Our agricultural machinery course wants a tabletop six-wheel crop rover, driven from a phone, to show how a vehicle would cross a maize field before anyone builds a big one. It will be built and repaired in a teaching workshop with plain machines and hand tools, two a year. It runs in trays of dry soil under cover, up to 35 °C. The rows are 300 mm apart, so keep it under 260 mm wide, and it has to turn round on a 450 mm headland.

It should keep all six wheels on the ground over clods and sticks 30 mm high, climb a 10° bank, and do at least 0.4 m/s on the level. Leave 40 mm of clear height under the chassis. Ready to drive it should weigh no more than 1.2 kg, because students lift it out with one hand. They also set it down hard, so the middle of the chassis has to take 50 N downwards. It runs at 7.4 V, for an hour and a half on a charge. We already own 8.4 V, 1 A lithium chargers with 5.5 x 2.1 mm plugs, centre positive, so use those, and don't make people take the batteries out to charge.

As for making it, we have a lathe, a mill, a laser cutter and press brake, a router, filament and resin printers and a bench for circuit boards. Moulders, foundries and a gear cutter are a phone call away, and so are the usual hobby electronics and fastener suppliers.

**Design reasoning**

**What the soil tray asks**

At the 1.2 kg limit the rover weighs 11.8 N, about 2 N a wheel. A 10° bank takes 2.0 N, and rolling in loose soil, at a tenth of the weight, another 1.2 N. The hard set-down adds 50 N at the middle of the floor, or 25 N a side. Two machines a year rule out tooling.

**Keeping six wheels loaded**

On a rigid frame a 30 mm clod lifts other wheels off the soil. Springs could follow it, but to keep a wheel's load within half of its 2 N over 30 mm, each needs a rate of 0.033 N/mm. It would then sag 60 mm under the weight, more than the ground clearance.

A rocker on each side, with a two-wheel bogie at its front, needs no springs. The rocker's pivot stands 50 mm behind the bogie's pivot and 104 mm ahead of the rear axle. The bogie therefore carries 104/154, or 68%, of a load on the rocker's axis, and its two wheels share that equally, so each wheel gets about a third of its side's load. One 30 mm clod asks at most 21° of a bogie and 11° between the rockers. The stops allow 35° each way at a bogie and at least 19° at a rocker.

The wheels are bought, 72 mm in diameter. The bogie's axles stand 108 mm apart, which makes each arm 60.8 mm long. A gearmotor lying along it reaches 54.5 mm from the axle and leaves room for the pivot screw's washer.

**Holding the chassis level**

The chassis must take the mean of the two rocker angles. A bevel differential would need a shaft across the frame on the rocker axis, where the cells lie. I put a bar across the top instead. It turns on an upright screw and is joined to a 31 mm horn on each rocker by a link with ball ends. Arms of 51 mm keep the bar's swing to about 12°. The links' length sets the chassis about 4° nose up.

**Drive and turning**

Each wheel has a 48:1 gearmotor, good for 0.02 N m continuously and 0.08 N m stalled at 6 V. The bank needs 3.2 N x 0.036 m / 6 = 0.019 N m.

At a square 30 mm edge with friction of 0.6, a front wheel needs about 0.056 N m and a 2.3 N push from the others. At about 5.4 V behind the driver, stall torque is 0.072 N m, so it should climb, slowly.

Steered corner wheels would add four actuators and their pivots. Driving the sides at different speeds adds nothing, but the tyres scrub. With the same friction a turn on the spot takes about 0.5 N m, or 0.03 N m a wheel. That is above the continuous rating, so turns must be short.

**Pivots under overhung wheels**

The wheels' load acts about 53 mm outside the middle of the rocker's bearing, so the set-down cocks the pivot with 25 N x 53 mm = 1.3 N m. A bare M3 screw in a 5 mm plate would see 6M/dl² = 106 MPa at the edges, more than printed plastic stands.

I clamp each arm to a flanged brass axle whose 7.95 mm journal turns in a reamed 8 mm bore, 9 mm long. Over the 8.2 mm between the bore's chamfers the edge pressure is 15 MPa, plus 3 MPa from the rover's own weight. Ball bearings would run more freely, but the swing is slow and they need larger housings. The bogie's pivot carries less and uses the same axle. A clip retains each axle with 0.2 mm of end play.

The rocker's stop is a steel pin in a curved pocket; the bogie's is a lug on the rocker. The pin sits in a blind hole and stands 0.7 mm short of the pocket's floor, so it cannot work out.

**Frame and arms**

A folded sheet tray would be stiff, but every board would need separate stand-offs and insulation. Filament printing gives bosses, ducts and ribs in one piece and needs no tooling. It asks for a flat face on the bed, 45° undersides on wall bosses, and bores that can be reamed.

The floor, rockers and bogies are PETG, because they carry warm drivers and motors. The frame sides, pivot brackets, deck, switch box, cross member and bar are PLA. The sides print flat, so their rails bend along the layers. The rocker and bogie plates are 5 mm thick and 24 mm wide, just over the 22.4 mm gear case. Pegs in the case's mounting holes take the motor's torque, and a screw and a cable tie hold it on.

The axles and the bar's sleeve are turned brass. The link rods are stainless hexagon with an M3 thread at each end.

**Boards, packs and leads**

Six motors need three two-channel drivers. These take 18 control lines; the radio takes two and battery sensing one. A 20-line controller falls one short, so I use an Arduino Mega. A Bluetooth module is there to talk to an Android phone. Driving from the phone isn't shown yet: the model holds neither firmware nor app, and both are needed before release.

Two 7.4 V packs of two 18650 cells feed the drives and the logic separately, so stalled motors cannot pull the controller's supply down. A two-pole switch cuts both. Each pack has its own charge socket on the switch box.

A power board has keyed plugs and will carry the fuses, which come with its layout. Power leads to the front run in ducts under the cell holders. Each side's six motor leads are tied behind the rocker and pass under the bracket's hub, with loops at the moving joints.

**Assembly and service**

The drivers and switch box are wired on the bench and screwed to the floor with the power board. The holders then cover the ducts. Next come the sides with their brackets, then the rockers with bogies and motors already on. The motor leads must lie under the hub before the rocker's axle goes in. Plugs, cells, differential, deck, controller and radio follow, and the wheels push on last. Changing a cell means taking off the controller, which covers the deck's screws, and then the deck.

**Check against the brief**

- Width under 260 mm: met, 235 mm over the tyres.
- 450 mm headland: met on size. The corners sweep about 360 mm on level ground and at most about 380 mm with the arms swung. Turning in soil is to be tested.
- 30 mm clods with six wheels down: missed. The joints' travel is enough where a tyre meets the clod, but just inside a tyre the clod strikes the arms. To clear it, the released rover needs 85 mm wheels and slimmer, stronger gearmotors, in arms that reach no more than 10 mm below the axles at any swing. That leaves 32 mm under them. On those wheels the bank takes 3.2 N x 0.0425 m / 6 = 0.023 N m a wheel, more than the present motors give continuously, so the gearmotor has to be chosen first and the arms worked out round it. Grip is to be tested.
- 10° bank: to be tested. By calculation it is climbed at 1.2 kg with only 4% of continuous torque spare, and looser soil would use that up, so the new gearmotor needs torque to spare above its 0.023 N m.
- 0.4 m/s: met by calculation at 7.4 V, about 0.6 m/s with 2 V lost in the driver. To be tested on a nearly flat pack: at 6 V it is 0.43 m/s with 2 V lost, but 0.37 m/s with 2.5 V, a miss. The new gearmotor and wheel must therefore reach 0.4 m/s on the 3.5 V left.
- 40 mm clearance: met, 46 mm at the floor's rear edge, its lowest point. The arms beside the wheels hang lower, 21 mm above the ground.
- 1.2 kg: to be weighed, and again with the larger wheels and new motors. With light infill in the larger prints I estimate about 1.1 kg, of which motors, wheels, cells with their holders, drivers and controller are about 720 g. The larger wheels and new motors may add about 0.1 kg between them, which would leave nothing spare, so the motors must be chosen for weight too.
- 50 N: to be tested. With the rover's weight added, the bearing edges see 18 MPa and the acetal wheel shafts about 15 MPa. The floor sees about 6 MPa from the 50 N. The bought gear cases are not worked out.
- 7.4 V and the chargers: met at room temperature, with the cells left in. Fresh cells at 8.4 V can put 6.9 V on the 6 V motors, so the firmware has to hold them to 6 V. The 1 A charge passes the logic pack's resettable fuse, which holds 1.1 A and less when warm, so charging at 35 °C is to be tested, with a fuse chosen in the board's layout to hold 1 A at that heat.
- 1.5 hours: to be tested. Level driving takes about 1.5 A, so the drive cells need at least 2.3 Ah. Steady climbing at 2.5 A would cut the time short, so their capacity has to be settled from the share of climbing and the new motors' current.
- 35 °C: to be tested with warm drivers. Each loses about 1.6 W at rated current.

A weak spot I accept: the pivots cock by 0.35° in their clearance.

Two stay open until the new gearmotor is chosen. A long spin on the spot takes about 0.54 A a motor and may trip the fuses, which hold 0.5 A, so they must be sized again. The gearmotors are unsealed, which rules out wet soil, and even dry soil's dust can wear their gears and brushes, so the new ones need closed cases or covers.

One I don't accept: a jammed motor may draw too little to trip its fuse, and then heats until the operator stops. Before release each motor must get a thermal cut-out, proved by a stall test at 35 °C, though it may cut long climbs short. Its switching temperature and its seat on the motor have to be worked out with the new gearmotor. The model doesn't have these changes yet: it still has the 72 mm wheels and the gearmotors and arms described above, and it lacks the thermal cut-outs.

design.py (build123d, millimetres) builds the pieces and their assembly, and ends with product, the parts list, where each made piece names the folder of its shop programs. Its other words: bodies: what moves as one, the first standing still; joins: how the copies of a body hold; joints: a tree, each at 0 in the pose drawn; stops: copies that meet at the end of a range; loops: pins that close a linkage; couples: gears, screws, belts and cables; rolls: how it runs on the floor; cables: drawn only; order: each copy with the way it comes from, and how far; show: about six seconds of the product at work; along: threaded on before the wire is fixed; yearly: how many are made in a year; spec: the ratings, loads, sizes and flows of such a product; drives: what moves each axis. Part 1 of 3:

FILE: design.py
"""Six-wheel rocker-bogie crop rover, tabletop prototype.

The chassis' own origin is the middle of the rocker axis; the front is -x, the left side -y.
Plates are drawn flat: X along the rover, Y up, Z outward from their inner face.
"""
from functools import cache
from math import acos, asin, atan2, cos, degrees, hypot, radians, sin, tan

from build123d import *


LEFT, RIGHT = -1, 1
SIDES = (LEFT, RIGHT)
ADD, CUT = Mode.ADD, Mode.SUBTRACT
UP, DOWN, FORE, AFT = (0, 0, 1), (0, 0, -1), (-1, 0, 0), (1, 0, 0)
ON_BASE = (Align.CENTER, Align.CENTER, Align.MIN)
FLIP = Rot(180, 0, 0)

# Holes and edges
M3_CLEAR, M3_SNUG, M25_CLEAR, M25_SNUG = 3.4, 3.2, 2.9, 2.7
PILOT_3, PILOT_25, PILOT_22 = 2.3, 1.9, 1.7  # thread-forming screws in printed plastic
LEAD_IN, LAYER = 0.4, 0.2
GRIP = 0.03  # interference of plugs and push fits
SLIP = 0.2  # between printed pieces that are screwed together

# Frame
FRONT, REAR, LEDGE_END = -80, 60, 90
BOTTOM, TOP = -24.5, 23.5
HALF_WIDTH, SIDE_T, RAIL = 47.5, 6, 10
INSIDE = HALF_WIDTH - SIDE_T
FLOOR_T, WALL_T, REBATE = 5, 5, 3
FLOOR_TOP, RIB_TOP, RAIL_Z = BOTTOM + FLOOR_T, BOTTOM + RAIL, TOP - RAIL / 2
WALL_X = REAR - WALL_T
RIB_W = 8
SIDE_SCREWS_X, SIDE_SCREW_Z, SIDE_PILOT_DEPTH = (-75, 51), -18.5, 12
WIRE_WINDOWS = [(-41, -29, -10, 8), (29, 41, -10, 8)]  # y0, y1, z0, z1 in the rear wall: each passes one driver's plug and its six wires
POST_T, POST_W = 8, 8  # the front driver's posts
DUCT_Y, PANEL_DUCT_Y, DUCT_LIP = (-12, 8), (17, 28), 2  # ways for leads through the ribs, under the holders
DUCT_Z = FLOOR_TOP + 1.6
DECK_T, DECK_FRONT, SHELF_W, SHELF_H = 3, 10, 7, 7
DECK_SCREWS_X, DECK_SCREW_Y = (24, 48), 38

# Switch box, on a ledge ahead of the right front corner
BOX_FRONT, BOX_LEFT, BOX_TOP, BOX_WALL, BOX_BOSS, BOX_PILOT_DEPTH = -103, 19, 8.5, 2, 6.5, 9
BOX_Y = (BOX_LEFT + HALF_WIDTH) / 2
BOX_SCREWS = [(FRONT - SLIP - BOX_BOSS / 2, y) for y in (BOX_LEFT + BOX_BOSS / 2, HALF_WIDTH - BOX_BOSS / 2)]
SWITCH_X, SWITCH_CUT, SWITCH_TABS = -93.5, (12.9, 19.2), (7, 6)  # KCD1 panel cut-out
CHARGE_Z, CHARGE_PITCH, CHARGE_THREAD, CHARGE_L = -13.5, 12, 8, 13

# Pivots: each rocker and bogie is clamped to a flanged axle, which turns in a long greased bore of the piece that carries it
BRACKET_T, BRACKET_R, BRACKET_HUB_R, FOOT_X = 4.4, 4.5, 11, 12
AXLE_BORE, AXLE_D, BEARING_L, AXLE_FLANGE_D, AXLE_PLAY = 8, 7.95, 9, 14, 0.2
SPIGOT_BORE, SPIGOT_D, SPIGOT_L = 5, 4.97, 4.4
AXLE_THREAD, AXLE_PITCH, AXLE_TAPPED, AXLE_DRILLED = 3, 0.5, 10, 11.5
CLIP_GROOVE_D, CLIP_D, CLIP_T, CLIP_GROOVE_W, CLIP_LAND = 6, 12, 0.7, 0.75, 1.2  # DIN 6799 size 6
HUB_W, HUB_R, LEAD_WAY = 15, 4, 4.6  # the bracket's hub in the window, and the way for the motor leads under it
PIVOT_BORE, SLEEVE_D, SLEEVE_BORE, SLEEVE_CHAMFER = 6, 5.9, 3.1, 0.3  # the bar's pivot
FLANGE_D, FLANGE_T, END_PLAY = 10, 1, 0.3
WASHER_D, WASHER_T, SMALL_WASHER_T = 10, 0.8, 0.5
STOP_R, STOP_W, STOP_REACH, LUG_HALF = 10, 3, 2.5, 30  # travel stops: a pin for each rocker, a lug for each bogie
STOP_PIN_L, POCKET_W, POCKET_DEPTH = 10, 3.8, 3.2
ROCKER_SWING, BOGIE_SWING = 21, 35  # to each side of the pocket's middle
STAND_OFF = FLANGE_T + AXLE_PLAY / 2
STOP_SEAT = STOP_PIN_L - STAND_OFF - STOP_REACH  # a blind hole: the pin is captive between its end and the rocker's pocket
GROOVE_Z = -FLANGE_T - BEARING_L - AXLE_PLAY
AXLE_END = GROOVE_Z - CLIP_T - CLIP_LAND

# Rocker and bogie, standing on level ground
PLATE_T, ARM_W, ARM_PAST = 5, 24, 6
REAR_AXLE, BOGIE_PIVOT = (104, -41), (-50, -13)
BOGIE_HALF, BOGIE_DROP = 54, 28
HORN, HORN_ROOT, HORN_TIP_Z, HORN_TIP_R = 31, (11.5, 7), 35.5, 2.5
BOSS_D, BOSS_H = 2 * STOP_R + STOP_W, BEARING_L - PLATE_T  # carries the bogie's axle and spaces it from the rocker
NUT_POCKET_AF, SIDE_POCKET_DEPTH = 5.8, 4
SHAFT_HOLE, TAB_BOSS_D = 7.5, 7
DOWEL_D, DOWEL_H = 2.7, 3  # pegs in the gearmotor's two mounting holes
SINK_D, SINK_DEPTH = 5.4, 2.4  # the bogie's screw heads are sunk, to pass the rocker and its leads
ANCHOR_AT, ANCHOR_R, ANCHOR_DEPTH, LOOM_T = (-27, -1), 2.1, 3.5, 2.8  # a tie holds the six motor leads on the rocker's inner face
SLEEVE_L = FLANGE_T + PLATE_T + END_PLAY
BRACKET_Y = HALF_WIDTH + BRACKET_T
ROCKER_Y = BRACKET_Y + STAND_OFF
BOSS_Y = ROCKER_Y + PLATE_T + BOSS_H
BOGIE_Y = BOSS_Y + STAND_OFF

# Differential
BAR_X, MEMBER_W, MEMBER_T, EAR_T = -65, 12, 4, 4
BAR_HALF, BAR_W, BAR_END_W = 51, 13, 10
BAR_Z = TOP + MEMBER_T + FLANGE_T + END_PLAY / 2
BALL_D, BALL_L, EYE_D, EYE_T = 5.6, 7, 7.5, 3
SHANK_D, ROD_END_L, ROD_END_THREAD = 5.4, 14, 8
NUT_H, THIN_NUT_H = 2.4, 1.5
ROD_AF, ROD_HEX_L, ROD_L, ROD_D, ROD_PITCH = 4, 26, 49, 3, 0.5
RUN_OUT = 1.5  # plain shank between thread and hexagon
BAR_BALL_Z = BAR_Z + PLATE_T + THIN_NUT_H + BALL_L / 2
HORN_BALL_Y = ROCKER_Y - WASHER_T - BALL_L / 2

# TT gearmotor: origin on the axle at the arm's outer face, X toward the motor, Z along the shaft
CASE_W, CASE_T, CASE_NOSE, CASE_END, CASE_WALL, NOSE_R = 22.4, 18.6, -11.2, 25.8, 1.3, 5
CASE_MID = CASE_T / 2
NECK_END, NECK_T = 37, 17
TAB_X, TAB_W, TAB_T, TAB_HOLE = -14, 6, 2.6, 2.8
MOUNT_X, MOUNT_Y = 20.6, 8.75
CASE_SCREWS, CASE_SCREW_D, CASE_SCREW_L, CASE_SCREW_Z = [(22.8, -5.4), (22.8, 5.4)], 2, 14, 17.2
SHAFT_D, SHAFT_FLATS, SHAFT_OUT = 5.4, 3.7, 8.5
SHAFT_CUT = 4  # on the bogies the idle end is sawn off inside the arm
CAN_D, CAN_T, CAN_WALL, CAN_START, CAN_END = 20, 15, 0.5, 26, 46
CAP_END, TAIL_D, TAIL_END, ROTOR_D, ROTOR_END = 50.5, 9.6, 53, 2, 54.5
LUG_Y, LUG_Z, LUG_END = 7, 5, 53
STRAP_W, STRAP_T, HOOK_X = 9, 0.8, 33
TIE_X, TIE_W, TIE_T = 27.6, 2.5, 1
MODULE, PIN_X, PIN_D = 0.5, 11.25, 2
PINION_Z, CROWN_Z, FIRST, SECOND, THIRD = 8, 32, (9, 36), (18, 27), (15, 30)  # teeth, 48:1
GEAR_LEVELS = [(7.9, 10.7), (12.1, 14.2), (14.5, 16.9)]
TURNS = {"pin gear": -THIRD[1] / THIRD[0]}
TURNS["idler"] = -TURNS["pin gear"] * SECOND[1] / SECOND[0]
TURNS["crown"] = -TURNS["idler"] * FIRST[1] / FIRST[0]
TURNS["rotor"] = TURNS["crown"] * CROWN_Z / PINION_Z

# Wheel: origin on the axle at the rim's inner face
RIM_R, RIM_W, RIM_LIP, BARREL_R, BARREL_BORE_R, STEP_R = 26.5, 26, 1.5, 25, 23.8, 21.5
RIM_Z, HUB_D, HUB_OUT = 22.5, 9, 3
SPOKES, SPOKE_TIP, SPOKE_ROOT_R, DISH_R, CAP_R = 5, (23, 2.8), 10.5, 9.2, 5.5
TYRE_R, TYRE_W, SHOULDER, TREAD_DEPTH, TYRE_WALL, TREAD_PITCHES, ROW_Z = 36, 27.5, 1.5, 2.2, 1.6, 18, 3.6

# Cells
CELL_D, CELL_L, CELL_PITCH = 18.4, 65, 20
HOLDER_X, HOLDER_L, HOLDER_W, HOLDER_FLOOR, HOLDER_END, HOLDER_SCREW = -29.5, 77, 41, 2, 2, 17.5
CELL_Z, CONTACT_T, EYELET_D, BAY_D = HOLDER_FLOOR + CELL_D / 2, 1, 3, 18.8  # 18650 cells run to 18.6
GUARD_L, GUARD_W, GUARD_T, GUARD_PAD = 36, 7, 0.8, 14  # protection board
SPRING_L = HOLDER_L - 2 * HOLDER_END - CELL_L - CONTACT_T

# Boards and plugs
PCB_T, PITCH, PIN, PIN_L, HOUSING_L = 1.6, 2.54, 0.64, 6, 12
DRIVER_W, DRIVER_HOLES, DRIVER_Z, DRIVER_STAND = 43, 37, 2.5, 4.5
REAR_DRIVER_Y, FRONT_DRIVER_Y = 22.5, -6
SINK_W, SINK_Y, SINK_L, SINK_BASE = 23, (-20, -4), 24, (-11.5, -9.5)
TERMINAL_PITCH, TERMINAL_D, TERMINAL_H, ENTRY_Z = 5, 7.5, 10, 5.5
POLE_SCREW_D, POLE_SEAT, LEAD_D, LEAD_Z, LEAD_IN_POLE = 2, 1.6, 0.6, 5, 1.5
POLE_SCREW_L = TERMINAL_H - POLE_SEAT - LEAD_Z - LEAD_D / 2
MOTOR_TERMINAL_AT, SUPPLY_TERMINAL_AT, HEADER_AT = (16.75, 8.5), (7.5, 17.5), (-7.9, 18.3)
DIODES, DRIVER_CANS = [(k * 16.5, y) for k in (-1, 1) for y in (-13, -9, -5, -1)], [(-7.5, 11.5), (5, 5.5)]
MEGA_L, MEGA_W, MEGA_AT, MEGA_LIFT, SOCKET_H = 101.6, 53.3, (12.5, 50), 2, 8.5
MEGA_SCREWS = [(13.97, 2.54), (66.04, 7.62), (66.04, 35.56)]  # Arduino Mega 2560 hole pattern
MEGA_SPARE_HOLES = [(15.24, 50.8), (90.17, 50.8), (96.52, 2.54)]
MEGA_ROWS = [(18.8, 50.8, 10), (45.72, 50.8, 8), (68.58, 50.8, 8), (27.94, 2.54, 8), (50.8, 2.54, 8), (73.66, 2.54, 8)]
DOUBLE_ROW_X, DOUBLE_ROW_Y, DOUBLE_ROW_N = (93.98, 96.52), 7.62, 18
JACK_Y, JACK_Z, JACK_OUT, USB_Y = 7.6, 8.1, -1.8, 38.1
RADIO_L, RADIO_W, RADIO_AT, RADIO_HEADING = 37.5, 16, (-18, -24, 28.1), 62
SEAT_AT, SEAT_L, SEAT_W, SEAT_SLOT, SEAT_H = 30, 8, 6, 2, 2.4  # the radio stands in a slot and is tied down
TONGUE_Y, TONGUE = 3, [(11, 15), (-10, 6.5), (-28, 5.5)]  # its middle; x and half width along it
BAND_AT, BAND_W, BAND_PLAY = 24, 6, 0.6  # a hook-and-loop band hangs the DC socket under the tongue, clear of the cells
DC_AT, DC_HEADING, DC_W, DC_H, DC_SOCKET_L, DC_PLUG_L, JACK_PLUG_L = (-38, -24), 70, 14, 13, 35, 18, 32
POWER_AT, POWER_SIZE, POWER_CORNER, POWER_HOLES, POWER_REST = (35, 0), (39, 72), 2, (31, 48), 2
# Pitch, lead hole and height of the plugged pair
FAMILIES = {"XH": (2.5, 0.95, 9.8), "VH": (3.96, 1.7, 16.5), "XT30": (5, 1.8, 18.5)}
# Family and ways: plugs that must not be swapped differ in one of them
CONNECTORS = {"Battery": ("XT30", 2), "Power": ("VH", 4), "Feed": ("XH", 6), "Sense": ("XH", 4), "Logic": ("XH", 3), "Motor": ("XH", 2)}
FEED_AT, MOTOR_ROW_Y, MOTOR_ROW_PITCH = (3.75, 16), 31, 8.5
# Kind, x, y and turn of each socket: J3 to J5 serve the left, right and front driver, J8 to J13 the motors
POWER_SOCKETS = {"J1": ("Battery", -12.5, -15.5, 0), "J2": ("Power", -1, 0, 0),
                 "J3": ("Feed", FEED_AT[0], -FEED_AT[1], 0), "J4": ("Feed", *FEED_AT, 0), "J5": ("Feed", -15, 0, -90),
                 "J6": ("Sense", 15, 5, 90), "J7": ("Logic", -12.5, 16, 0),
                 **{f"J{8 + 3 * k + n}": ("Motor", (n - 1) * MOTOR_ROW_PITCH, s * MOTOR_ROW_Y, 0) for k, s in enumerate(SIDES) for n in range(3)}}

LOG_H, TRIM = 35.5, 4
SPOKE_ANGLES = (80, 70, 100, 60, 90, 80)


def solve(f, low, high):
    """The root of f between low and high."""
    for _ in range(50):
        mid = (low + high) / 2
        low, high = (mid, high) if f(mid) * f(low) > 0 else (low, mid)
    return mid


def stance(side, roll):
    """Bogie angle, rocker angle and pivot height of one side with its three wheels down."""
    def axle(plate_y, lift=0):
        y = side * (plate_y + PLATE_T + RIM_Z + RIM_W / 2)
        return (TYRE_R + lift + y * sin(radians(roll))) / cos(radians(roll))
    front, middle, rear = axle(BOGIE_Y, LOG_H * (side == LEFT)), axle(BOGIE_Y), axle(ROCKER_Y)
    bogie = asin((front - middle) / (2 * BOGIE_HALF))
    rise = (front + middle) / 2 + BOGIE_DROP * cos(bogie) - rear
    span = REAR_AXLE[0] - BOGIE_PIVOT[0]
    rocker = asin(rise / hypot(span, BOGIE_DROP)) - atan2(BOGIE_DROP, span)
    return degrees(bogie), degrees(rocker), rear + REAR_AXLE[0] * sin(rocker) - REAR_AXLE[1] * cos(rocker)


def horn_ball(side, tilt):
    return Vector(HORN * sin(radians(tilt)), side * HORN_BALL_Y, HORN * cos(radians(tilt)))


def bar_ball(side, turn):
    return Vector(BAR_X - side * BAR_HALF * sin(radians(turn)), side * BAR_HALF * cos(radians(turn)), BAR_BALL_Z)


def link_length(side, tilt, turn):
    return (horn_ball(side, tilt) - bar_ball(side, turn)).length


def opposite(tilt):
    """The tilt that the differential gives one rocker when the other has this one."""
    turn = solve(lambda t: link_length(LEFT, tilt, t) - LINK_L, -30, 30)
    return solve(lambda t: link_length(RIGHT, t, turn) - LINK_L, -45, 45)


def facing(at, way, across=None):
    """A place whose Z points that way."""
    return Plane(origin=at, x_dir=across, z_dir=way).location


def outward(side, y, x=0, z=0):
    """The place of a plate or screw that faces outward on that side."""
    return facing((x, side * y, z), (0, side, 0), (-side, 0, 0))


def inward(side, y, x=0, z=0):
    return facing((x, side * y, z), (0, -side, 0), AFT)


ROLL = solve(lambda r: stance(LEFT, r)[2] - stance(RIGHT, r)[2], 0, 10)
STANCE = {s: stance(s, ROLL) for s in SIDES}
BODY_PITCH = (STANCE[LEFT][1] + STANCE[RIGHT][1]) / 2 + TRIM
TILT = {s: STANCE[s][1] - BODY_PITCH for s in SIDES}
KNEE = {s: STANCE[s][0] - STANCE[s][1] for s in SIDES}
BAR_TURN = solve(lambda t: link_length(LEFT, TILT[LEFT], t) - link_length(RIGHT, TILT[RIGHT], t), -20, 20)
LINK_L = link_length(LEFT, TILT[LEFT], BAR_TURN)

CHASSIS = Rot(-ROLL, 0, 0) * Pos(0, 0, STANCE[LEFT][2]) * Rot(0, BODY_PITCH, 0)
BAR = CHASSIS * Pos(BAR_X, 0, BAR_Z) * Rot(0, 0, BAR_TURN)
ROCKER = {s: CHASSIS * Rot(0, TILT[s], 0) for s in SIDES}
BOGIE = {s: ROCKER[s] * Pos(BOGIE_PIVOT[0], 0, BOGIE_PIVOT[1]) * Rot(0, KNEE[s], 0) for s in SIDES}
LINK = {s: CHASSIS * Plane(horn_ball(s, TILT[s]), x_dir=(way := bar_ball(s, BAR_TURN) - horn_ball(s, TILT[s])),
                           z_dir=way.cross(Vector(0, 1, 0)) * -1).location for s in SIDES}
# Gearmotors and wheels: left front, middle, rear, then right front, middle, rear
MOTORS = [arm * facing((x, s * (y + PLATE_T), z), (0, s, 0), (-x, 0, -z)) for s in SIDES for arm, y, (x, z) in (
    (BOGIE[s], BOGIE_Y, (-BOGIE_HALF, -BOGIE_DROP)), (BOGIE[s], BOGIE_Y, (BOGIE_HALF, -BOGIE_DROP)), (ROCKER[s], ROCKER_Y, REAR_AXLE))]
SHAFT_ANGLES = [a - degrees(atan2(Plane(m).x_dir.Z, Plane(m).x_dir.X * (1 if k < 3 else -1))) for k, (m, a) in enumerate(zip(MOTORS, SPOKE_ANGLES))]
GEAR_AXES = {"pin gear": Pos(PIN_X, 0, 0), "idler": Pos(0, 0, 0), "crown": Pos(PIN_X, 0, 0), "rotor": facing((0, 0, CASE_MID), AFT, (0, 1, 0))}
HOLDERS = [CHASSIS * Pos(HOLDER_X, s * (HOLDER_W + SLIP) / 2, RIB_TOP) for s in SIDES]
DRIVERS = [*[CHASSIS * facing((REAR + DRIVER_STAND, s * REAR_DRIVER_Y, DRIVER_Z), AFT, (0, 1, 0)) for s in SIDES],
           CHASSIS * facing((FRONT - DRIVER_STAND, FRONT_DRIVER_Y, DRIVER_Z), FORE, (0, -1, 0))]
MEGA_ON_DECK = Pos(*MEGA_AT, TOP + MEGA_LIFT) * Rot(0, 0, -90)
MEGA = CHASSIS * MEGA_ON_DECK
RADIO_ON_DECK = Pos(*RADIO_AT) * Rot(0, 0, RADIO_HEADING)
RADIO = CHASSIS * RADIO_ON_DECK * Rot(90, 0, 0)
SEAT_ON_DECK = RADIO_ON_DECK * Pos(SEAT_AT, -PCB_T / 2, 0)
DC_ON_DECK = Pos(*DC_AT, TOP - DECK_T - DC_H) * Rot(0, 0, DC_HEADING)
DC_LEAD = CHASSIS * DC_ON_DECK
POWER = CHASSIS * Pos(*POWER_AT, RIB_TOP)


def corners(length, width):
    return [(i * length / 2, j * width / 2) for i in (-1, 1) for j in (-1, 1)]


def polar(r, angle):
    return r * cos(radians(angle)), r * sin(radians(angle))


def under_mega(x, y):
    """Where a point of the controller lies in the chassis."""
    return MEGA_AT[0] + y, MEGA_AT[1] - x


def block(x0, x1, y0, y1, z0, z1, mode=ADD):
    with Locations(((x0 + x1) / 2, (y0 + y1) / 2, (z0 + z1) / 2)):
        Box(abs(x1 - x0), abs(y1 - y0), abs(z1 - z0), mode=mode)


def peg(d, length, places, way=UP, mode=ADD):
    """Round pegs, or with CUT holes, from these places along that way."""
    with Locations(*[facing(p, way) for p in places]):
        Cylinder(d / 2, length, align=ON_BASE, mode=mode)


def turned(profile, mode=ADD):
    """Revolves an outline of (radius, z) about Z."""
    with BuildSketch(Plane.XZ) as outline:
        Polygon(*profile, align=None)
    revolve(outline.sketch, Axis.Z, mode=mode)


def sector(width, middle, half, z):
    """A piece of a ring about the origin, on the travel stops' radius, at height z."""
    radii = (STOP_R - width / 2, STOP_R + width / 2)
    with BuildSketch(Plane.XY.offset(z)) as ring:
        Circle(radii[1])
        Circle(radii[0], mode=CUT)
        Polygon((0, 0), *[polar(3 * radii[1], middle + k * half) for k in (-1, 0, 1)], align=None, mode=Mode.INTERSECT)
    return ring.sketch


def bore(d, thickness, at=(0, 0), z=0):
    """A through bore with a lead-in at both mouths."""
    r = d / 2
    with BuildPart() as tool:
        turned([(0, 0), (r + LEAD_IN, 0), (r, LEAD_IN), (r, thickness - LEAD_IN), (r + LEAD_IN, thickness), (0, thickness)])
    add(tool.part.moved(Pos(*at, z)), mode=CUT)


def countersunk(d, head_d, places):
    with Locations(*places):
        CounterSinkHole(d / 2, head_d / 2, counter_sink_angle=90)


# ---------------------------------------------------------------- printed pieces

def driver_bosses(y, x, way):
    """Two bosses, one above the other, on a wall at x, with 45 degree undersides."""
    for z in (DRIVER_Z - DRIVER_HOLES / 2, DRIVER_Z + DRIVER_HOLES / 2):
        low, high, out = z - POST_W / 2 + 0.8, z + POST_W / 2 - 0.8, x + way * DRIVER_STAND
        with BuildSketch(Plane.XZ.offset(-y)) as boss:
            Polygon(*[(x - way, low - DRIVER_STAND), (x, low - DRIVER_STAND), (out, low), (out, high), (x - way, high)][::way], align=None)
        extrude(boss.sketch, (POST_W - 1) / 2, both=True)


def make_floor():
    rear_holes = [s * REAR_DRIVER_Y + k * DRIVER_HOLES / 2 for s in SIDES for k in (-1, 1)]
    front_holes = [FRONT_DRIVER_Y + k * DRIVER_HOLES / 2 for k in (-1, 1)]
    heights = [DRIVER_Z + k * DRIVER_HOLES / 2 for k in (-1, 1)]
    wall_half = INSIDE + REBATE - SLIP
    with BuildPart() as floor:
        block(FRONT, REAR, -INSIDE, INSIDE, BOTTOM, FLOOR_TOP)
        block(REAR, REAR + SLIP, -wall_half, wall_half, BOTTOM, FLOOR_TOP)
        block(REAR + SLIP, LEDGE_END, -HALF_WIDTH, HALF_WIDTH, BOTTOM, FLOOR_TOP)
        fillet(floor.edges().filter_by(Axis.Z).group_by(Axis.X)[-1], 1.5)
        # Ledge for the switch box
        block(FRONT - SLIP, FRONT, BOX_LEFT, INSIDE, BOTTOM, FLOOR_TOP)
        block(BOX_FRONT, FRONT - SLIP, BOX_LEFT, HALF_WIDTH, BOTTOM, FLOOR_TOP)
        countersunk(M25_CLEAR, 5.1, [facing((x, y, BOTTOM), DOWN) for x, y in BOX_SCREWS])
        # Cross ribs take the side screws and carry the holders and the power board
        block(FRONT, FRONT + RAIL, -INSIDE, INSIDE, FLOOR_TOP, RIB_TOP)
        for x in (HOLDER_X - HOLDER_SCREW, -FOOT_X, FOOT_X, SIDE_SCREWS_X[1]):
            block(x - RIB_W / 2, x + RIB_W / 2, -INSIDE, INSIDE, FLOOR_TOP, RIB_TOP)
        board_holes = [(POWER_AT[0] + x, POWER_AT[1] + y) for x, y in corners(*POWER_HOLES)]
        peg(RIB_W, RIB_TOP - FLOOR_TOP, [(x, y, FLOOR_TOP) for x, y in board_holes[:2]])
        # Room for the board's solder tails, and ways for the leads to the front driver and the switch box
        block(POWER_AT[0], WALL_X - POWER_REST, -(POWER_HOLES[1] - RIB_W) / 2, (POWER_HOLES[1] - RIB_W) / 2, FLOOR_TOP, RIB_TOP, CUT)
        block(FRONT + DUCT_LIP, POWER_AT[0], *DUCT_Y, FLOOR_TOP, RIB_TOP, CUT)
        block(FRONT + DUCT_LIP, FRONT + RAIL, *PANEL_DUCT_Y, FLOOR_TOP, RIB_TOP, CUT)
        # Rear wall; its ends lie in the sides' rebates
        block(WALL_X, REAR, -wall_half, wall_half, BOTTOM, TOP)
        for y0, y1, z0, z1 in WIRE_WINDOWS:
            block(WALL_X, REAR, y0, y1, z0, z1, CUT)
        for y in rear_holes:
            driver_bosses(y, REAR, 1)
        # Rests for the controller's rear edge
        peg(WALL_T - 1, MEGA_LIFT, [(WALL_X + WALL_T / 2, s * DECK_SCREW_Y, TOP) for s in SIDES])
        # Posts for the front driver
        for y in front_holes:
            block(FRONT, FRONT + POST_T, y - POST_W / 2, y + POST_W / 2, RIB_TOP, TOP)
            driver_bosses(y, FRONT, -1)
        # Pilot holes
        through = DRIVER_STAND + POST_T
        peg(PILOT_3, through, [(REAR + DRIVER_STAND, y, z) for y in rear_holes for z in heights], FORE, CUT)
        peg(PILOT_3, through, [(FRONT - DRIVER_STAND, y, z) for y in front_holes for z in heights], AFT, CUT)
        for s in SIDES:
            peg(PILOT_3, SIDE_PILOT_DEPTH, [(x, s * INSIDE, SIDE_SCREW_Z) for x in (*SIDE_SCREWS_X, -FOOT_X, FOOT_X)], (0, -s, 0), CUT)
        peg(PILOT_3, RAIL, [(HOLDER_X + k * HOLDER_SCREW, s * (HOLDER_W + SLIP) / 2, BOTTOM) for k in (-1, 1) for s in SIDES], UP, CUT)
        peg(PILOT_3, RAIL, [(x, y, BOTTOM) for x, y in board_holes], UP, CUT)
    return floor.part


def make_left_side():
    middle = ((FRONT + REAR) / 2, (BOTTOM + TOP) / 2)
    shelf_top = TOP - DECK_T
    with BuildPart() as side:
        with BuildSketch(), Locations(middle):
            Rectangle(REAR - FRONT, TOP - BOTTOM)
            Rectangle(REAR - FRONT - 2 * RAIL, TOP - BOTTOM - 2 * RAIL, mode=CUT)
        extrude(amount=SIDE_T)
        block(WALL_X - SLIP, REAR, BOTTOM, TOP, 0, REBATE, CUT)  # rebate for the rear wall
        countersunk(M3_CLEAR, 6, [(x, SIDE_SCREW_Z, SIDE_T) for x in SIDE_SCREWS_X])
        with Locations((BAR_X, RAIL_Z), (0, RAIL_Z), (-FOOT_X, SIDE_SCREW_Z), (FOOT_X, SIDE_SCREW_Z)):
            Hole(M3_CLEAR / 2)
        with BuildSketch(), Locations((0, RAIL_Z)):  # nut pocket
            RegularPolygon(NUT_POCKET_AF / 2, 6, major_radius=False)
        extrude(amount=SIDE_POCKET_DEPTH, mode=CUT)
        block(DECK_FRONT + SHELF_W, WALL_X - SLIP, shelf_top - SHELF_H, shelf_top, -SHELF_W, 0)  # shelf for the deck
        peg(PILOT_25, SHELF_H, [(x, shelf_top, DECK_SCREW_Y - INSIDE) for x in DECK_SCREWS_X], (0, -1, 0), CUT)
    return side.part


def make_right_side():
    with BuildPart() as side:
        add(mirror(make_left_side(), Plane.YZ, mode=Mode.PRIVATE))
    return side.part


def make_deck():
    """Carries the controller and, on a tongue, the radio and the DC socket."""
    half, under = INSIDE - SLIP, TOP - DECK_T
    bosses = [under_mega(*hole) for hole in MEGA_SCREWS]
    slot = TIE_T + BAND_PLAY
    with BuildPart() as deck:
        with BuildSketch(Plane.XY.offset(under)):
            with Locations(((DECK_FRONT + WALL_X - SLIP) / 2, 0)):
                RectangleRounded(WALL_X - SLIP - DECK_FRONT, 2 * half, 1)
            Polygon(*[(x, TONGUE_Y + w) for x, w in TONGUE], *[(x, TONGUE_Y - w) for x, w in TONGUE[::-1]], align=None)
        extrude(amount=DECK_T)
        countersunk(M25_CLEAR, 5.1, [(x, s * DECK_SCREW_Y, TOP) for x in DECK_SCREWS_X for s in SIDES])
        peg(6, MEGA_LIFT, [(x, y, TOP) for x, y in bosses])
        peg(PILOT_22, DECK_T + MEGA_LIFT, [(x, y, under) for x, y in bosses], UP, CUT)
        with Locations(SEAT_ON_DECK):
            block(-SEAT_L / 2, SEAT_L / 2, -SEAT_W / 2, SEAT_W / 2, TOP - RADIO_AT[2], SEAT_H)
            block(-SEAT_L / 2, SEAT_L / 2, -SEAT_SLOT / 2, SEAT_SLOT / 2, 0, SEAT_H, CUT)
            for k in (-1, 1):
                block(-(TIE_W + BAND_PLAY) / 2, (TIE_W + BAND_PLAY) / 2, k * SEAT_W / 2, k * (SEAT_W / 2 + slot), under - RADIO_AT[2], 0, CUT)
        saddle = DC_ON_DECK * Pos(BAND_AT, 0, DC_H)
        with BuildSketch(Plane(saddle)), Locations((0, -slot)):
            RectangleRounded(2 * BAND_W, DC_W + 2 * slot, 2)
        extrude(amount=DECK_T)
        with Locations(saddle):
            block(-(BAND_W + BAND_PLAY) / 2, (BAND_W + BAND_PLAY) / 2, -DC_W / 2 - slot, -DC_W / 2, 0, DECK_T, CUT)
    return deck.part


def make_switch_box():
    """Open below and behind; the main switch snaps into its top, and the charge sockets look forward."""
    back = FRONT - SLIP
    with BuildPart() as box:
        block(BOX_FRONT, back, BOX_LEFT, HALF_WIDTH, FLOOR_TOP, BOX_TOP)
        chamfer(box.edges().group_by(Axis.Z)[-1], LEAD_IN)
        block(BOX_FRONT + BOX_WALL, back, BOX_LEFT + BOX_WALL, HALF_WIDTH - BOX_WALL, FLOOR_TOP, BOX_TOP - BOX_WALL, CUT)
        with BuildSketch(Plane.XY.offset(FLOOR_TOP)), Locations(*BOX_SCREWS):
            Rectangle(BOX_BOSS, BOX_BOSS)
        extrude(amount=BOX_TOP - BOX_WALL - FLOOR_TOP)
        with BuildSketch(Plane.XY.offset(BOX_TOP)), Locations((SWITCH_X, BOX_Y)):
            Rectangle(*SWITCH_CUT)
        extrude(amount=-BOX_WALL, mode=CUT)
        peg(CHARGE_THREAD + SLIP, BOX_WALL, [(BOX_FRONT, BOX_Y + k * CHARGE_PITCH / 2, CHARGE_Z) for k in (-1, 1)], AFT, CUT)
        peg(PILOT_25, BOX_PILOT_DEPTH, [(x, y, FLOOR_TOP) for x, y in BOX_SCREWS], UP, CUT)
    return box.part


def make_pivot_bracket():
    feet = [(k * FOOT_X, SIDE_SCREW_Z) for k in (-1, 1)]
    hub_low, hub_high, hub_end = RIB_TOP + LEAD_WAY, TOP - RAIL - SLIP, BRACKET_T - BEARING_L
    seat_r = (STOP_W - GRIP) / 2
    with BuildPart() as bracket:
        with BuildSketch():
            Circle(BRACKET_HUB_R)
            Trapezoid(2 * BRACKET_HUB_R - 1, RAIL_Z, 72, align=(Align.CENTER, Align.MIN))  # upper leg
            for x, y in (*feet, (0, RAIL_Z)):
                with Locations((x / 2, y / 2)):
                    SlotCenterToCenter(hypot(x, y), 2 * BRACKET_R, rotation=degrees(atan2(y, x)))
        extrude(amount=BRACKET_T)
        with BuildSketch(), Locations((0, (hub_low + hub_high) / 2)):  # hub
            RectangleRounded(HUB_W, hub_high - hub_low, HUB_R)
        extrude(amount=hub_end)
        countersunk(M3_CLEAR, 6, [(x, y, BRACKET_T) for x, y in feet])
        countersunk(M3_CLEAR, 6.8, [(0, RAIL_Z, BRACKET_T)])
        bore(AXLE_BORE, BEARING_L, z=hub_end)
        peg(2 * seat_r, STOP_SEAT, [(0, STOP_R, BRACKET_T)], DOWN, CUT)
        with Locations(facing((0, STOP_R, BRACKET_T - STOP_SEAT), DOWN)):  # the drill's point
            Cone(seat_r, 0, seat_r / tan(radians(59)), align=ON_BASE, mode=CUT)
    return bracket.part


def arm_outline(*ends):
    """Round-ended arms from the pivot to these centres."""
    with BuildSketch() as outline:
        for end in ends:
            with Locations(end / 2):
                SlotCenterToCenter(end.length, ARM_W, rotation=degrees(atan2(end.Y, end.X)))
    return outline.sketch


def past(axle, by):
    """The point so far beyond an axle, along its arm."""
    return Vector(axle) + Vector(axle).normalized() * by


def motor_seat(axle, sunk=False):
    """A hole for the shaft's idle end, a boss under the gearmotor's nose tab, and two pegs that take its torque."""
    with BuildPart(mode=Mode.PRIVATE) as dowel:
        turned([(0, 0), (DOWEL_D / 2, 0), (DOWEL_D / 2, DOWEL_H - LEAD_IN), (DOWEL_D / 2 - LEAD_IN, DOWEL_H), (0, DOWEL_H)])
    with Locations(Pos(*axle, 0) * Rot(0, 0, degrees(atan2(-axle[1], -axle[0])))):
        peg(TAB_BOSS_D, CASE_MID - TAB_T / 2, [(TAB_X, 0, PLATE_T)])
        block(CASE_NOSE - SLIP, 0, -TAB_BOSS_D, TAB_BOSS_D, PLATE_T, PLATE_T + CASE_MID, CUT)
        peg(M25_SNUG, PLATE_T + CASE_MID, [(TAB_X, 0, 0)], UP, CUT)
        with Locations(*[(MOUNT_X, k * MOUNT_Y, PLATE_T) for k in (-1, 1)]):
            add(dowel.part)
        if sunk:
            peg(SINK_D, SINK_DEPTH, [(TAB_X, 0, 0)], UP, CUT)
            with Locations((TAB_X, 0, SINK_DEPTH)):  # two steps let the pocket's roof print as straight bridges
                Box(M25_SNUG, (SINK_D ** 2 - M25_SNUG ** 2) ** 0.5 - SLIP, LAYER, align=ON_BASE, mode=CUT)
                Box(M25_SNUG, M25_SNUG, 2 * LAYER, align=ON_BASE, mode=CUT)
    bore(SHAFT_HOLE, PLATE_T, axle)


def make_left_rocker():
    tip = degrees(atan2(HORN_ROOT[1] - HORN_TIP_Z, HORN_ROOT[0]) + acos(HORN_TIP_R / hypot(HORN_ROOT[0], HORN_ROOT[1] - HORN_TIP_Z)))
    tip_x, tip_z = polar(HORN_TIP_R, tip)
    pin_half = degrees(asin(STOP_W / 2 / STOP_R))
    with BuildPart() as rocker:
        with BuildSketch():
            add(arm_outline(past(REAR_AXLE, ARM_PAST), Vector(BOGIE_PIVOT)))
            Polygon(HORN_ROOT, (tip_x, HORN_TIP_Z + tip_z), (-tip_x, HORN_TIP_Z + tip_z), (-HORN_ROOT[0], HORN_ROOT[1]), align=None)
            with Locations((0, HORN_TIP_Z)):
                Circle(HORN_TIP_R)
        extrude(amount=PLATE_T)
        chamfer(rocker.edges().filter_by(Plane.XY), LEAD_IN)
        motor_seat(REAR_AXLE)
        bore(SPIGOT_BORE, PLATE_T)
        extrude(sector(POCKET_W, 90 - TRIM, pin_half + ROCKER_SWING, 0), POCKET_DEPTH, mode=CUT)
        peg(BOSS_D, BOSS_H, [(*BOGIE_PIVOT, PLATE_T)])
        extrude(sector(STOP_W, -90, LUG_HALF, BEARING_L).moved(Pos(*BOGIE_PIVOT, 0)), STAND_OFF + STOP_REACH)
        bore(AXLE_BORE, BEARING_L, BOGIE_PIVOT)
        with BuildSketch(Plane.YZ.offset(ANCHOR_AT[0])), Locations((ANCHOR_AT[1], 0)):  # tunnel for the leads' tie
            Circle(ANCHOR_DEPTH)
            Circle(ANCHOR_R, mode=CUT)
        extrude(amount=(TIE_W + BAND_PLAY) / 2, both=True, mode=CUT)
        with Locations((0, HORN)):
            Hole(M3_SNUG / 2)
    return rocker.part


def make_right_rocker():
    with BuildPart() as rocker:
        add(mirror(make_left_rocker(), Plane.YZ, mode=Mode.PRIVATE))
    return rocker.part


def make_bogie():
    axles = [(k * BOGIE_HALF, -BOGIE_DROP) for k in (-1, 1)]
    with BuildPart() as bogie:
        extrude(arm_outline(*[past(axle, ARM_PAST) for axle in axles]), PLATE_T)
        chamfer(bogie.edges().filter_by(Plane.XY), LEAD_IN)
        for axle in axles:
            motor_seat(axle, sunk=True)
        bore(SPIGOT_BORE, PLATE_T)
        extrude(sector(POCKET_W, -90, LUG_HALF + BOGIE_SWING, 0), POCKET_DEPTH, mode=CUT)
    return bogie.part


def make_cross_member():
    """Origin under its middle, on the frame's top."""
    span = HALF_WIDTH + SLIP / 2
    with BuildPart() as member:
        with BuildSketch(Plane.YZ) as section:
            with Locations((0, (MEMBER_T - RAIL) / 2)):
                RectangleRounded(2 * (HALF_WIDTH + EAR_T), MEMBER_T + RAIL, 1)
            Rectangle(2 * span, RAIL, align=(Align.CENTER, Align.MAX), mode=CUT)
        extrude(section.sketch, MEMBER_W / 2, both=True)
        Hole(M3_SNUG / 2)
        with Locations(facing((0, 0, -RAIL / 2), (0, 1, 0))):
            Hole(M3_CLEAR / 2)
    return member.part


def make_differential_bar():
    with BuildPart() as bar:
        with BuildSketch():
            ends = [(BAR_END_W / 2, -BAR_HALF), (BAR_W / 2, 0), (BAR_END_W / 2, BAR_HALF)]
            Polygon(*ends, *[(-x, -y) for x, y in ends], align=None)
            with Locations(*[(0, s * BAR_HALF) for s in SIDES]):
                Circle(BAR_END_W / 2)
        extrude(amount=PLATE_T)
        bore(PIVOT_BORE, PLATE_T)
        countersunk(M3_SNUG, 6.8, [facing((0, s * BAR_HALF, 0), DOWN) for s in SIDES])
    return bar.part


# ---------------------------------------------------------------- turned pieces and the power board

def make_pivot_sleeve():
    with BuildPart() as sleeve:
        r = SLEEVE_D / 2
        turned([(SLEEVE_BORE / 2, 0), (FLANGE_D / 2, 0), (FLANGE_D / 2, FLANGE_T), (r, FLANGE_T),
                (r, SLEEVE_L - SLEEVE_CHAMFER), (r - SLEEVE_CHAMFER, SLEEVE_L), (SLEEVE_BORE / 2, SLEEVE_L)])
    return sleeve.part


def make_pivot_axle():
    """Origin on the flange's face that the plate is clamped to; spigot toward +Z, journal and clip groove toward -Z."""
    r, spigot, groove, edge = AXLE_D / 2, SPIGOT_D / 2, CLIP_GROOVE_D / 2, SLEEVE_CHAMFER
    core, floor = (AXLE_THREAD - AXLE_PITCH) / 2, SPIGOT_L - AXLE_DRILLED
    with BuildPart() as axle:
        turned([(0, AXLE_END), (r - edge, AXLE_END), (r, AXLE_END + edge), (r, GROOVE_Z - CLIP_T), (groove, GROOVE_Z - CLIP_T),
                (groove, GROOVE_Z - CLIP_T + CLIP_GROOVE_W), (r, GROOVE_Z - CLIP_T + CLIP_GROOVE_W), (r, -FLANGE_T), (AXLE_FLANGE_D / 2, -FLANGE_T),
                (AXLE_FLANGE_D / 2, 0), (spigot, 0), (spigot, SPIGOT_L - edge), (spigot - edge, SPIGOT_L), (0, SPIGOT_L)])
        turned([(0, floor - core / tan(radians(59))), (core, floor), (core, SPIGOT_L), (0, SPIGOT_L)], CUT)
        peg(AXLE_THREAD, AXLE_TAPPED, [(0, 0, SPIGOT_L)], DOWN, CUT)
    return axle.part


def make_link_rod():
    """A hexagon with an M3 stud at each end; origin in its middle."""
    r, shoulder, end = ROD_D / 2, ROD_HEX_L / 2, ROD_L / 2
    stud = [(r, shoulder), (r, end - LEAD_IN), (r - LEAD_IN, end), (0, end)]
    with BuildPart() as rod:
        with BuildSketch():
            RegularPolygon(ROD_AF / 2, 6, major_radius=False)
        extrude(amount=shoulder, both=True)
        turned([*[(x, -z) for x, z in stud[::-1]], *stud])
    return rod.part


def poles(kind):
    """Where a connector's pins lie along its X."""
    family, ways = CONNECTORS[kind]
    return [(k - (ways - 1) / 2) * FAMILIES[family][0] for k in range(ways)]


def socket_place(reference):
    _, x, y, turn = POWER_SOCKETS[reference]
    return Pos(x, y, 0) * Rot(0, 0, turn)


def power_pins():
    """Lead holes of the power board's sockets: x, y, diameter."""
    return [(*tuple((socket_place(reference) * Pos(x, 0, 0)).position)[:2], FAMILIES[CONNECTORS[kind][0]][1])
            for reference, (kind, *_) in POWER_SOCKETS.items() for x in poles(kind)]


def make_power_board():
    # Bare board; its soldered parts come with its layout
    with BuildPart() as board:
        with BuildSketch():
            RectangleRounded(*POWER_SIZE, POWER_CORNER)
            with Locations(*corners(*POWER_HOLES)):
                Circle(1.6, mode=CUT)
            for x, y, d in power_pins():
                with Locations((x, y)):
                    Circle(d / 2, mode=CUT)
        extrude(amount=PCB_T)
    return board.part


# ---------------------------------------------------------------- gearmotor (bought)

def motor_section(d, flats, x):
    """A circle with two flats, across the motor's axis at x."""
    with BuildSketch(Plane.YZ.offset(x)) as section, Locations((0, CASE_MID)):
        Circle(d / 2)
        Rectangle(d + 1, flats, mode=Mode.INTERSECT)
    return section.sketch


def along_motor(d, x0, x1, mode=ADD):
    peg(d, x1 - x0, [(x0, 0, CASE_MID)], AFT, mode)


def case_outline(inset, z):
    with BuildSketch(Plane.XY.offset(z)) as outline:
        with Locations(((CASE_NOSE + CASE_END) / 2, 0)):
            Rectangle(CASE_END - CASE_NOSE - 2 * inset, CASE_W - 2 * inset)
        fillet(outline.vertices().group_by(Axis.X)[0], NOSE_R - inset)
    return outline.sketch


@cache
def gear_case():
    with BuildPart() as case:
        extrude(case_outline(0, 0), CASE_T)
        fillet([e for e in case.edges() if e.center().X < CASE_END - 1 and abs(e.center().Z - CASE_MID) > 1], 0.8)
        extrude(motor_section(CASE_W, NECK_T, CASE_END), NECK_END - CASE_END)
        extrude(case_outline(CASE_WALL, CASE_WALL), CASE_T - 2 * CASE_WALL, mode=CUT)
        extrude(motor_section(CAN_D, CAN_T, CAN_START), NECK_END - CAN_START, mode=CUT)
        along_motor(6.2, CASE_END - CASE_WALL, CAN_START, CUT)
        for k in (-1, 1):
            block(MOUNT_X - 2, CASE_END - 1, k * 4, k * (CASE_W / 2 - 1), 1, CASE_T - 1)  # screw posts
            block(HOOK_X - 1.5, HOOK_X + 1.5, -2.5, 2.5, CASE_MID + k * NECK_T / 2, CASE_MID + k * CASE_MID)  # strap hooks
        peg(3, CASE_T, [(MOUNT_X, k * MOUNT_Y, 0) for k in (-1, 1)], UP, CUT)
        peg(3.6, CASE_T, [(x, y, CASE_SCREW_Z) for x, y in CASE_SCREWS], UP, CUT)
        peg(CASE_SCREW_D, CASE_SCREW_L + 1, [(x, y, CASE_SCREW_Z) for x, y in CASE_SCREWS], DOWN, CUT)
        peg(4, 1.8, [(PIN_X, 0, CASE_T)])
        peg(4.5, 3.7, [(PIN_X, 0, CASE_WALL)])
        peg(7.5, GEAR_LEVELS[0][0] - 0.1 - CASE_WALL - 3, [(0, 0, CASE_WALL)])
        peg(PIN_D, CASE_T - 1, [(PIN_X, 0, 0.5)], UP, CUT)
        peg(SHAFT_D + 0.1, CASE_T, [(0, 0, 0)], UP, CUT)
    return case.part


def make_inner_case():
    with BuildPart() as half:
        add(gear_case())
        split(bisect_by=Plane.XY.offset(CASE_MID + TAB_T / 2), keep=Keep.BOTTOM)
        block(TAB_X - TAB_W / 2, CASE_NOSE + 0.5, -TAB_W / 2, TAB_W / 2, CASE_MID - TAB_T / 2, CASE_MID + TAB_T / 2)
        peg(TAB_HOLE, CASE_T, [(TAB_X, 0, 0)], UP, CUT)
    return half.part


def make_outer_case():
    with BuildPart() as half:
        add(gear_case())
        split(bisect_by=Plane.XY.offset(CASE_MID + TAB_T / 2), keep=Keep.TOP)
    return half.part


def spur(teeth, z0, z1, turn=0.0):
    """Involute teeth of module 0.5 with 0.15 of backlash."""
    pitch_r = MODULE * teeth / 2
    base_r = pitch_r * cos(radians(20))
    involute = lambda r: degrees(tan(a := acos(min(base_r / r, 1))) - a)
    half = lambda r: degrees((1.571 * MODULE - 0.15) / 2 / pitch_r) + involute(pitch_r) - involute(r)
    flank = [pitch_r - 1.25 * MODULE, pitch_r, pitch_r + 0.9 * MODULE]
    tooth = [(r, -half(r)) for r in flank] + [(r, half(r)) for r in flank[::-1]]
    with BuildSketch(Plane.XY.offset(z0)) as outline:
        Polygon(*[polar(r, turn + a + 360 * k / teeth) for k in range(teeth) for r, a in tooth], align=None)
    extrude(outline.sketch, z1 - z0)


def gap_behind(teeth):
    """The turn that puts a tooth gap toward -X."""
    return 180 + 180 / teeth


def make_crown_gear():
    r, face = MODULE * CROWN_Z / 2, CASE_MID - MODULE * PINION_Z / 2
    with BuildPart() as gear:
        peg(2 * r + 0.6, 1.5, [(0, 0, face - 2.15)])
        with BuildSketch(Plane.YZ.offset(r - 0.7)) as section:
            Polygon((-0.35, face - 0.7), (0.35, face - 0.7), (0.05, face + 0.35), (-0.05, face + 0.35), align=None)
        tooth = extrude(section.sketch, 0.9, mode=Mode.PRIVATE)
        add([tooth.rotate(Axis.Z, 360 * (k + 0.5) / CROWN_Z) for k in range(CROWN_Z)])
        spur(FIRST[0], face - 0.7, GEAR_LEVELS[0][1] + 0.2, gap_behind(FIRST[0]))
        peg(3.2, GEAR_LEVELS[1][0] - GEAR_LEVELS[0][1] - 0.3, [(0, 0, GEAR_LEVELS[0][1] + 0.2)])
        Hole(PIN_D / 2 + 0.03)
    return gear.part


def make_idler_gear():
    with BuildPart() as gear:
        spur(FIRST[1], *GEAR_LEVELS[0])
        spur(SECOND[0], GEAR_LEVELS[0][1], GEAR_LEVELS[1][1] + 0.2)
        Hole(SHAFT_D / 2 + 0.05)
    return gear.part


def make_pin_gear():
    with BuildPart() as gear:
        spur(SECOND[1], *GEAR_LEVELS[1], gap_behind(SECOND[1]))
        spur(THIRD[0], GEAR_LEVELS[1][1], CASE_T - CASE_WALL - 0.1, gap_behind(THIRD[0]))
        Hole(PIN_D / 2 + 0.03)
    return gear.part


def double_d(z):
    """Socket for the TT output shaft: 5.4 across, 3.7 over the flats."""
    with BuildSketch(Plane.XY.offset(z)) as section:
        Circle((SHAFT_D - GRIP) / 2)
        Rectangle(SHAFT_D + 1, SHAFT_FLATS - GRIP, mode=Mode.INTERSECT)
    return section.sketch


def make_output_shaft():
    with BuildPart() as shaft:
        peg(SHAFT_D, CASE_T + 2 * SHAFT_OUT, [(0, 0, -SHAFT_OUT)])
        shoulder = RIM_Z - HUB_OUT
        with Locations(*[(0, k * (SHAFT_FLATS + SHAFT_D) / 2, CASE_MID + j * (shoulder - CASE_MID + SHAFT_OUT / 2)) for k in (-1, 1) for j in (-1, 1)]):
            Box(SHAFT_D, SHAFT_D, SHAFT_OUT, mode=CUT)
        spur(THIRD[1], *GEAR_LEVELS[2])
        peg(7.5, CASE_T - CASE_WALL - 0.1 - GEAR_LEVELS[2][1], [(0, 0, GEAR_LEVELS[2][1])])
        peg(1.8, 5, [(0, 0, -SHAFT_OUT), (0, 0, CASE_T + SHAFT_OUT - 5)], UP, CUT)
    return shaft.part


def make_short_output_shaft():
    with BuildPart() as shaft:
        add(make_output_shaft())
        split(bisect_by=Plane.XY.offset(-SHAFT_CUT), keep=Keep.TOP)
    return shaft.part


def make_case_screw():
    with BuildPart() as screw:
        turned([(0, -CASE_SCREW_L), (CASE_SCREW_D / 2, -CASE_SCREW_L), (CASE_SCREW_D / 2, 0), *pan_head(3.4, 1.3)])
        cross_recess(CASE_SCREW_D, 1.3)
    return screw.part


def make_gear_pin():
    with BuildPart() as pin:
        peg(PIN_D, CASE_T - 1, [(PIN_X, 0, 0.5)])
    return pin.part

def make_motor_can():
    """Size 130 can with its front bush and two magnets."""
    with BuildPart() as can:
        extrude(motor_section(CAN_D, CAN_T, CAN_START), CAN_END - CAN_START)
        extrude(motor_section(CAN_D - 2 * CAN_WALL, CAN_T - 2 * CAN_WALL, CAN_START + CAN_WALL), CAN_END - CAN_START, mode=CUT)
        extrude(motor_section(CAN_D - CAN_WALL, CAN_T - 4, CAN_START + 3), 13)
        along_motor(13.2, CAN_START + 3, CAN_END, CUT)
        along_motor(6.1, CAN_START - 1.5, CAN_START + 1.5)
        along_motor(ROTOR_D + 0.06, CAN_START - 2, CAN_END, CUT)
        for k in (-1, 1):  # tabs, bent into the end cap's notches
            block(CAN_END - 1, CAN_END + 1.8, k * (CAN_D / 2 - 0.7), k * (CAN_D / 2 - 0.2), CASE_MID - 1.2, CASE_MID + 1.2)
    return can.part


def make_end_cap():
    with BuildPart() as cap:
        extrude(motor_section(CAN_D, CAN_T, CAN_END), CAP_END - CAN_END)
        along_motor(TAIL_D, CAP_END, TAIL_END)
        chamfer(cap.edges().group_by(Axis.X)[-1], 0.6)
        along_motor(9, CAN_END, CAP_END - 1, CUT)
        for k in (-1, 1):
            block(CAN_END, CAP_END, k * (CAN_D / 2 - 0.7), k * CAN_D / 2, CASE_MID - 1.6, CASE_MID + 1.6, CUT)
        along_motor(ROTOR_D + 0.06, CAN_END, TAIL_END, CUT)
    return cap.part


def make_rotor():
    """Shaft, pinion, three-pole armature and commutator, along Z."""
    start = PIN_X + MODULE * CROWN_Z / 2 - 1.5
    with BuildPart() as rotor:
        peg(ROTOR_D, ROTOR_END - start, [(0, 0, start)])
        spur(PINION_Z, start, start + 4)
        peg(4.5, CAP_END - CAN_START - 2.7, [(0, 0, CAN_START + 1.6)])
        with BuildSketch(Plane.XY.offset(CAN_START + 4.5)):
            Circle(6.3)
            with PolarLocations(5, 3):
                Rectangle(4, 2, mode=CUT)
        extrude(amount=10)
    return rotor.part


def make_motor_lug():
    with BuildPart() as lug:
        block(CAP_END, LUG_END, -1, 1, LUG_Z - 0.2, LUG_Z + 0.2)
    return lug.part


def make_motor_strap():
    """The clear band that holds the motor in the neck."""
    start = HOOK_X - 3.5
    with BuildPart() as strap:
        with BuildSketch(Plane.XZ):
            outer = [(start, NECK_T / 2 + STRAP_T), (NECK_END + 2, NECK_T / 2 + STRAP_T), (CAP_END - 1, CAN_T / 2 + STRAP_T), (CAP_END + STRAP_T, CAN_T / 2)]
            inner = [(CAP_END, CAN_T / 2), (CAN_END, CAN_T / 2), (NECK_END + 1, NECK_T / 2), (start, NECK_T / 2)]
            Polygon(*[(x, CASE_MID - z) for x, z in outer], *[(x, CASE_MID + z) for x, z in outer[::-1]],
                    *[(x, CASE_MID + z) for x, z in inner[::-1]], *[(x, CASE_MID - z) for x, z in inner], align=None)
        extrude(amount=STRAP_W / 2, both=True)
        along_motor(TAIL_D + 4.4, CAP_END, CAP_END + STRAP_T)
        along_motor(TAIL_D, CAP_END, TAIL_END, CUT)
        block(HOOK_X - 1.5, HOOK_X + 1.5, -2.5, 2.5, 0, CASE_T, CUT)
        for k in (-1, 1):
            block(CAP_END, TAIL_END, k * (LUG_Y - 1.2), k * (LUG_Y + 2), LUG_Z - 0.5, LUG_Z + 0.5, CUT)
    return strap.part


def make_cable_tie():
    """Round the arm and the gearmotor's neck; origin on the arm's outer face."""
    top = CASE_MID + NECK_T / 2
    shoulder = (CASE_W ** 2 - NECK_T ** 2) ** 0.5 / 2
    with BuildPart() as tie:
        with BuildSketch(Plane.YZ) as band:
            with BuildLine():
                Polyline((-CASE_W / 2, CASE_MID), (-ARM_W / 2, 0), (-ARM_W / 2, -PLATE_T), (ARM_W / 2, -PLATE_T), (ARM_W / 2, 0), (CASE_W / 2, CASE_MID))
                RadiusArc((CASE_W / 2, CASE_MID), (shoulder, top), -CASE_W / 2)
                Line((shoulder, top), (-shoulder, top))
                RadiusArc((-shoulder, top), (-CASE_W / 2, CASE_MID), -CASE_W / 2)
            inside = make_face()
            offset(amount=TIE_T)
            add(inside, mode=CUT)
        extrude(band.sketch, TIE_W / 2, both=True)
        block(-2.2, 2.2, ARM_W / 2, ARM_W / 2 + 4, 2, 6.5)
        block(-TIE_W / 2, TIE_W / 2, ARM_W / 2 + 4, ARM_W / 2 + 4.6, 3.7, 3.7 + TIE_T)
    return tie.part


def make_lead_tie():
    """Through the rocker's tunnel and round six leads; origin on the rocker's inner face, Z away from it."""
    with BuildPart() as tie:
        with BuildSketch(Plane.YZ) as band:
            with BuildLine():
                Polyline((ANCHOR_R, 0), (ANCHOR_R, LOOM_T), (-ANCHOR_R, LOOM_T), (-ANCHOR_R, 0))
                ThreePointArc((-ANCHOR_R, 0), (0, -ANCHOR_R), (ANCHOR_R, 0))
            inside = make_face()
            offset(amount=TIE_T)
            add(inside, mode=CUT)
        extrude(band.sketch, TIE_W / 2, both=True)
        block(-2.2, 2.2, ANCHOR_R, ANCHOR_R + 4.5, 0, LOOM_T + TIE_T)
    return tie.part


# ---------------------------------------------------------------- wheel (bought)

def make_rim():
    face, back = RIM_W - 0.4, RIM_W - 3.4
    with BuildPart() as rim:
        turned([(BARREL_BORE_R, 0), (RIM_R, 0), (RIM_R, RIM_LIP), (BARREL_R, RIM_LIP), (BARREL_R, RIM_W - RIM_LIP), (RIM_R, RIM_W - RIM_LIP),
                (RIM_R, RIM_W - 0.4), (RIM_R - 0.4, RIM_W), (BARREL_BORE_R + 0.5, RIM_W), (BARREL_BORE_R, RIM_W - 2),
                (STEP_R, RIM_W - 2.3), (STEP_R, back), (BARREL_BORE_R, back)])
        with BuildSketch(Plane.XY.offset(back)) as star:
            tip_r, tip_half = hypot(*SPOKE_TIP), degrees(atan2(SPOKE_TIP[1], SPOKE_TIP[0]))
            spoke = [(tip_r, -tip_half), (tip_r, tip_half), (SPOKE_ROOT_R, 180 / SPOKES)]
            Polygon(*[polar(r, a + 360 * k / SPOKES) for k in range(SPOKES) for r, a in spoke], align=None)
            fillet([v for v in star.vertices() if hypot(v.X, v.Y) < SPOKE_ROOT_R + 1], 3.5)
        extrude(amount=face - back)
        peg(2 * DISH_R + 2.4, 1.2, [(0, 0, back)], DOWN)
        turned([(0, face - 0.8), (CAP_R - 0.6, face - 0.8), (CAP_R, face - 2.6), (DISH_R - 1, face - 2.6), (DISH_R, face), (0, face)], CUT)
        peg(1.6, 0.4, [(*polar(15.5, 360 * k / SPOKES), face) for k in range(SPOKES)], DOWN, CUT)
        peg(HUB_D, back + HUB_OUT, [(0, 0, -HUB_OUT)])
        with BuildSketch(Plane.XZ) as section:
            Polygon((HUB_D / 2 - 1, 7), (BARREL_BORE_R + 0.3, back - 5), (BARREL_BORE_R + 0.3, back), (HUB_D / 2 - 1, back), align=None)
        rib = extrude(section.sketch, 0.6, both=True, mode=Mode.PRIVATE)
        add([rib.rotate(Axis.Z, 360 * k / SPOKES) for k in range(SPOKES)])
        extrude(double_d(-HUB_OUT), SHAFT_OUT, mode=CUT)
    return rim.part


def crowned(depth, half_width, bead_r):
    """The tyre's body so deep under the tread's face: a zone of a sphere with eased shoulders."""
    r, mid = TYRE_R - depth, RIM_W / 2
    shoulder = (r * r - half_width ** 2) ** 0.5 - SHOULDER
    half = [(bead_r, half_width), (shoulder, half_width), (shoulder + 7, half_width - 3.5)]
    with BuildPart() as body:
        with Locations((0, 0, mid)):
            Sphere(r, rotation=(0, 0, 180))
        turned([*[(x, mid - z) for x, z in half], *[(x, mid + z) for x, z in half[::-1]]], Mode.INTERSECT)
    return body.part
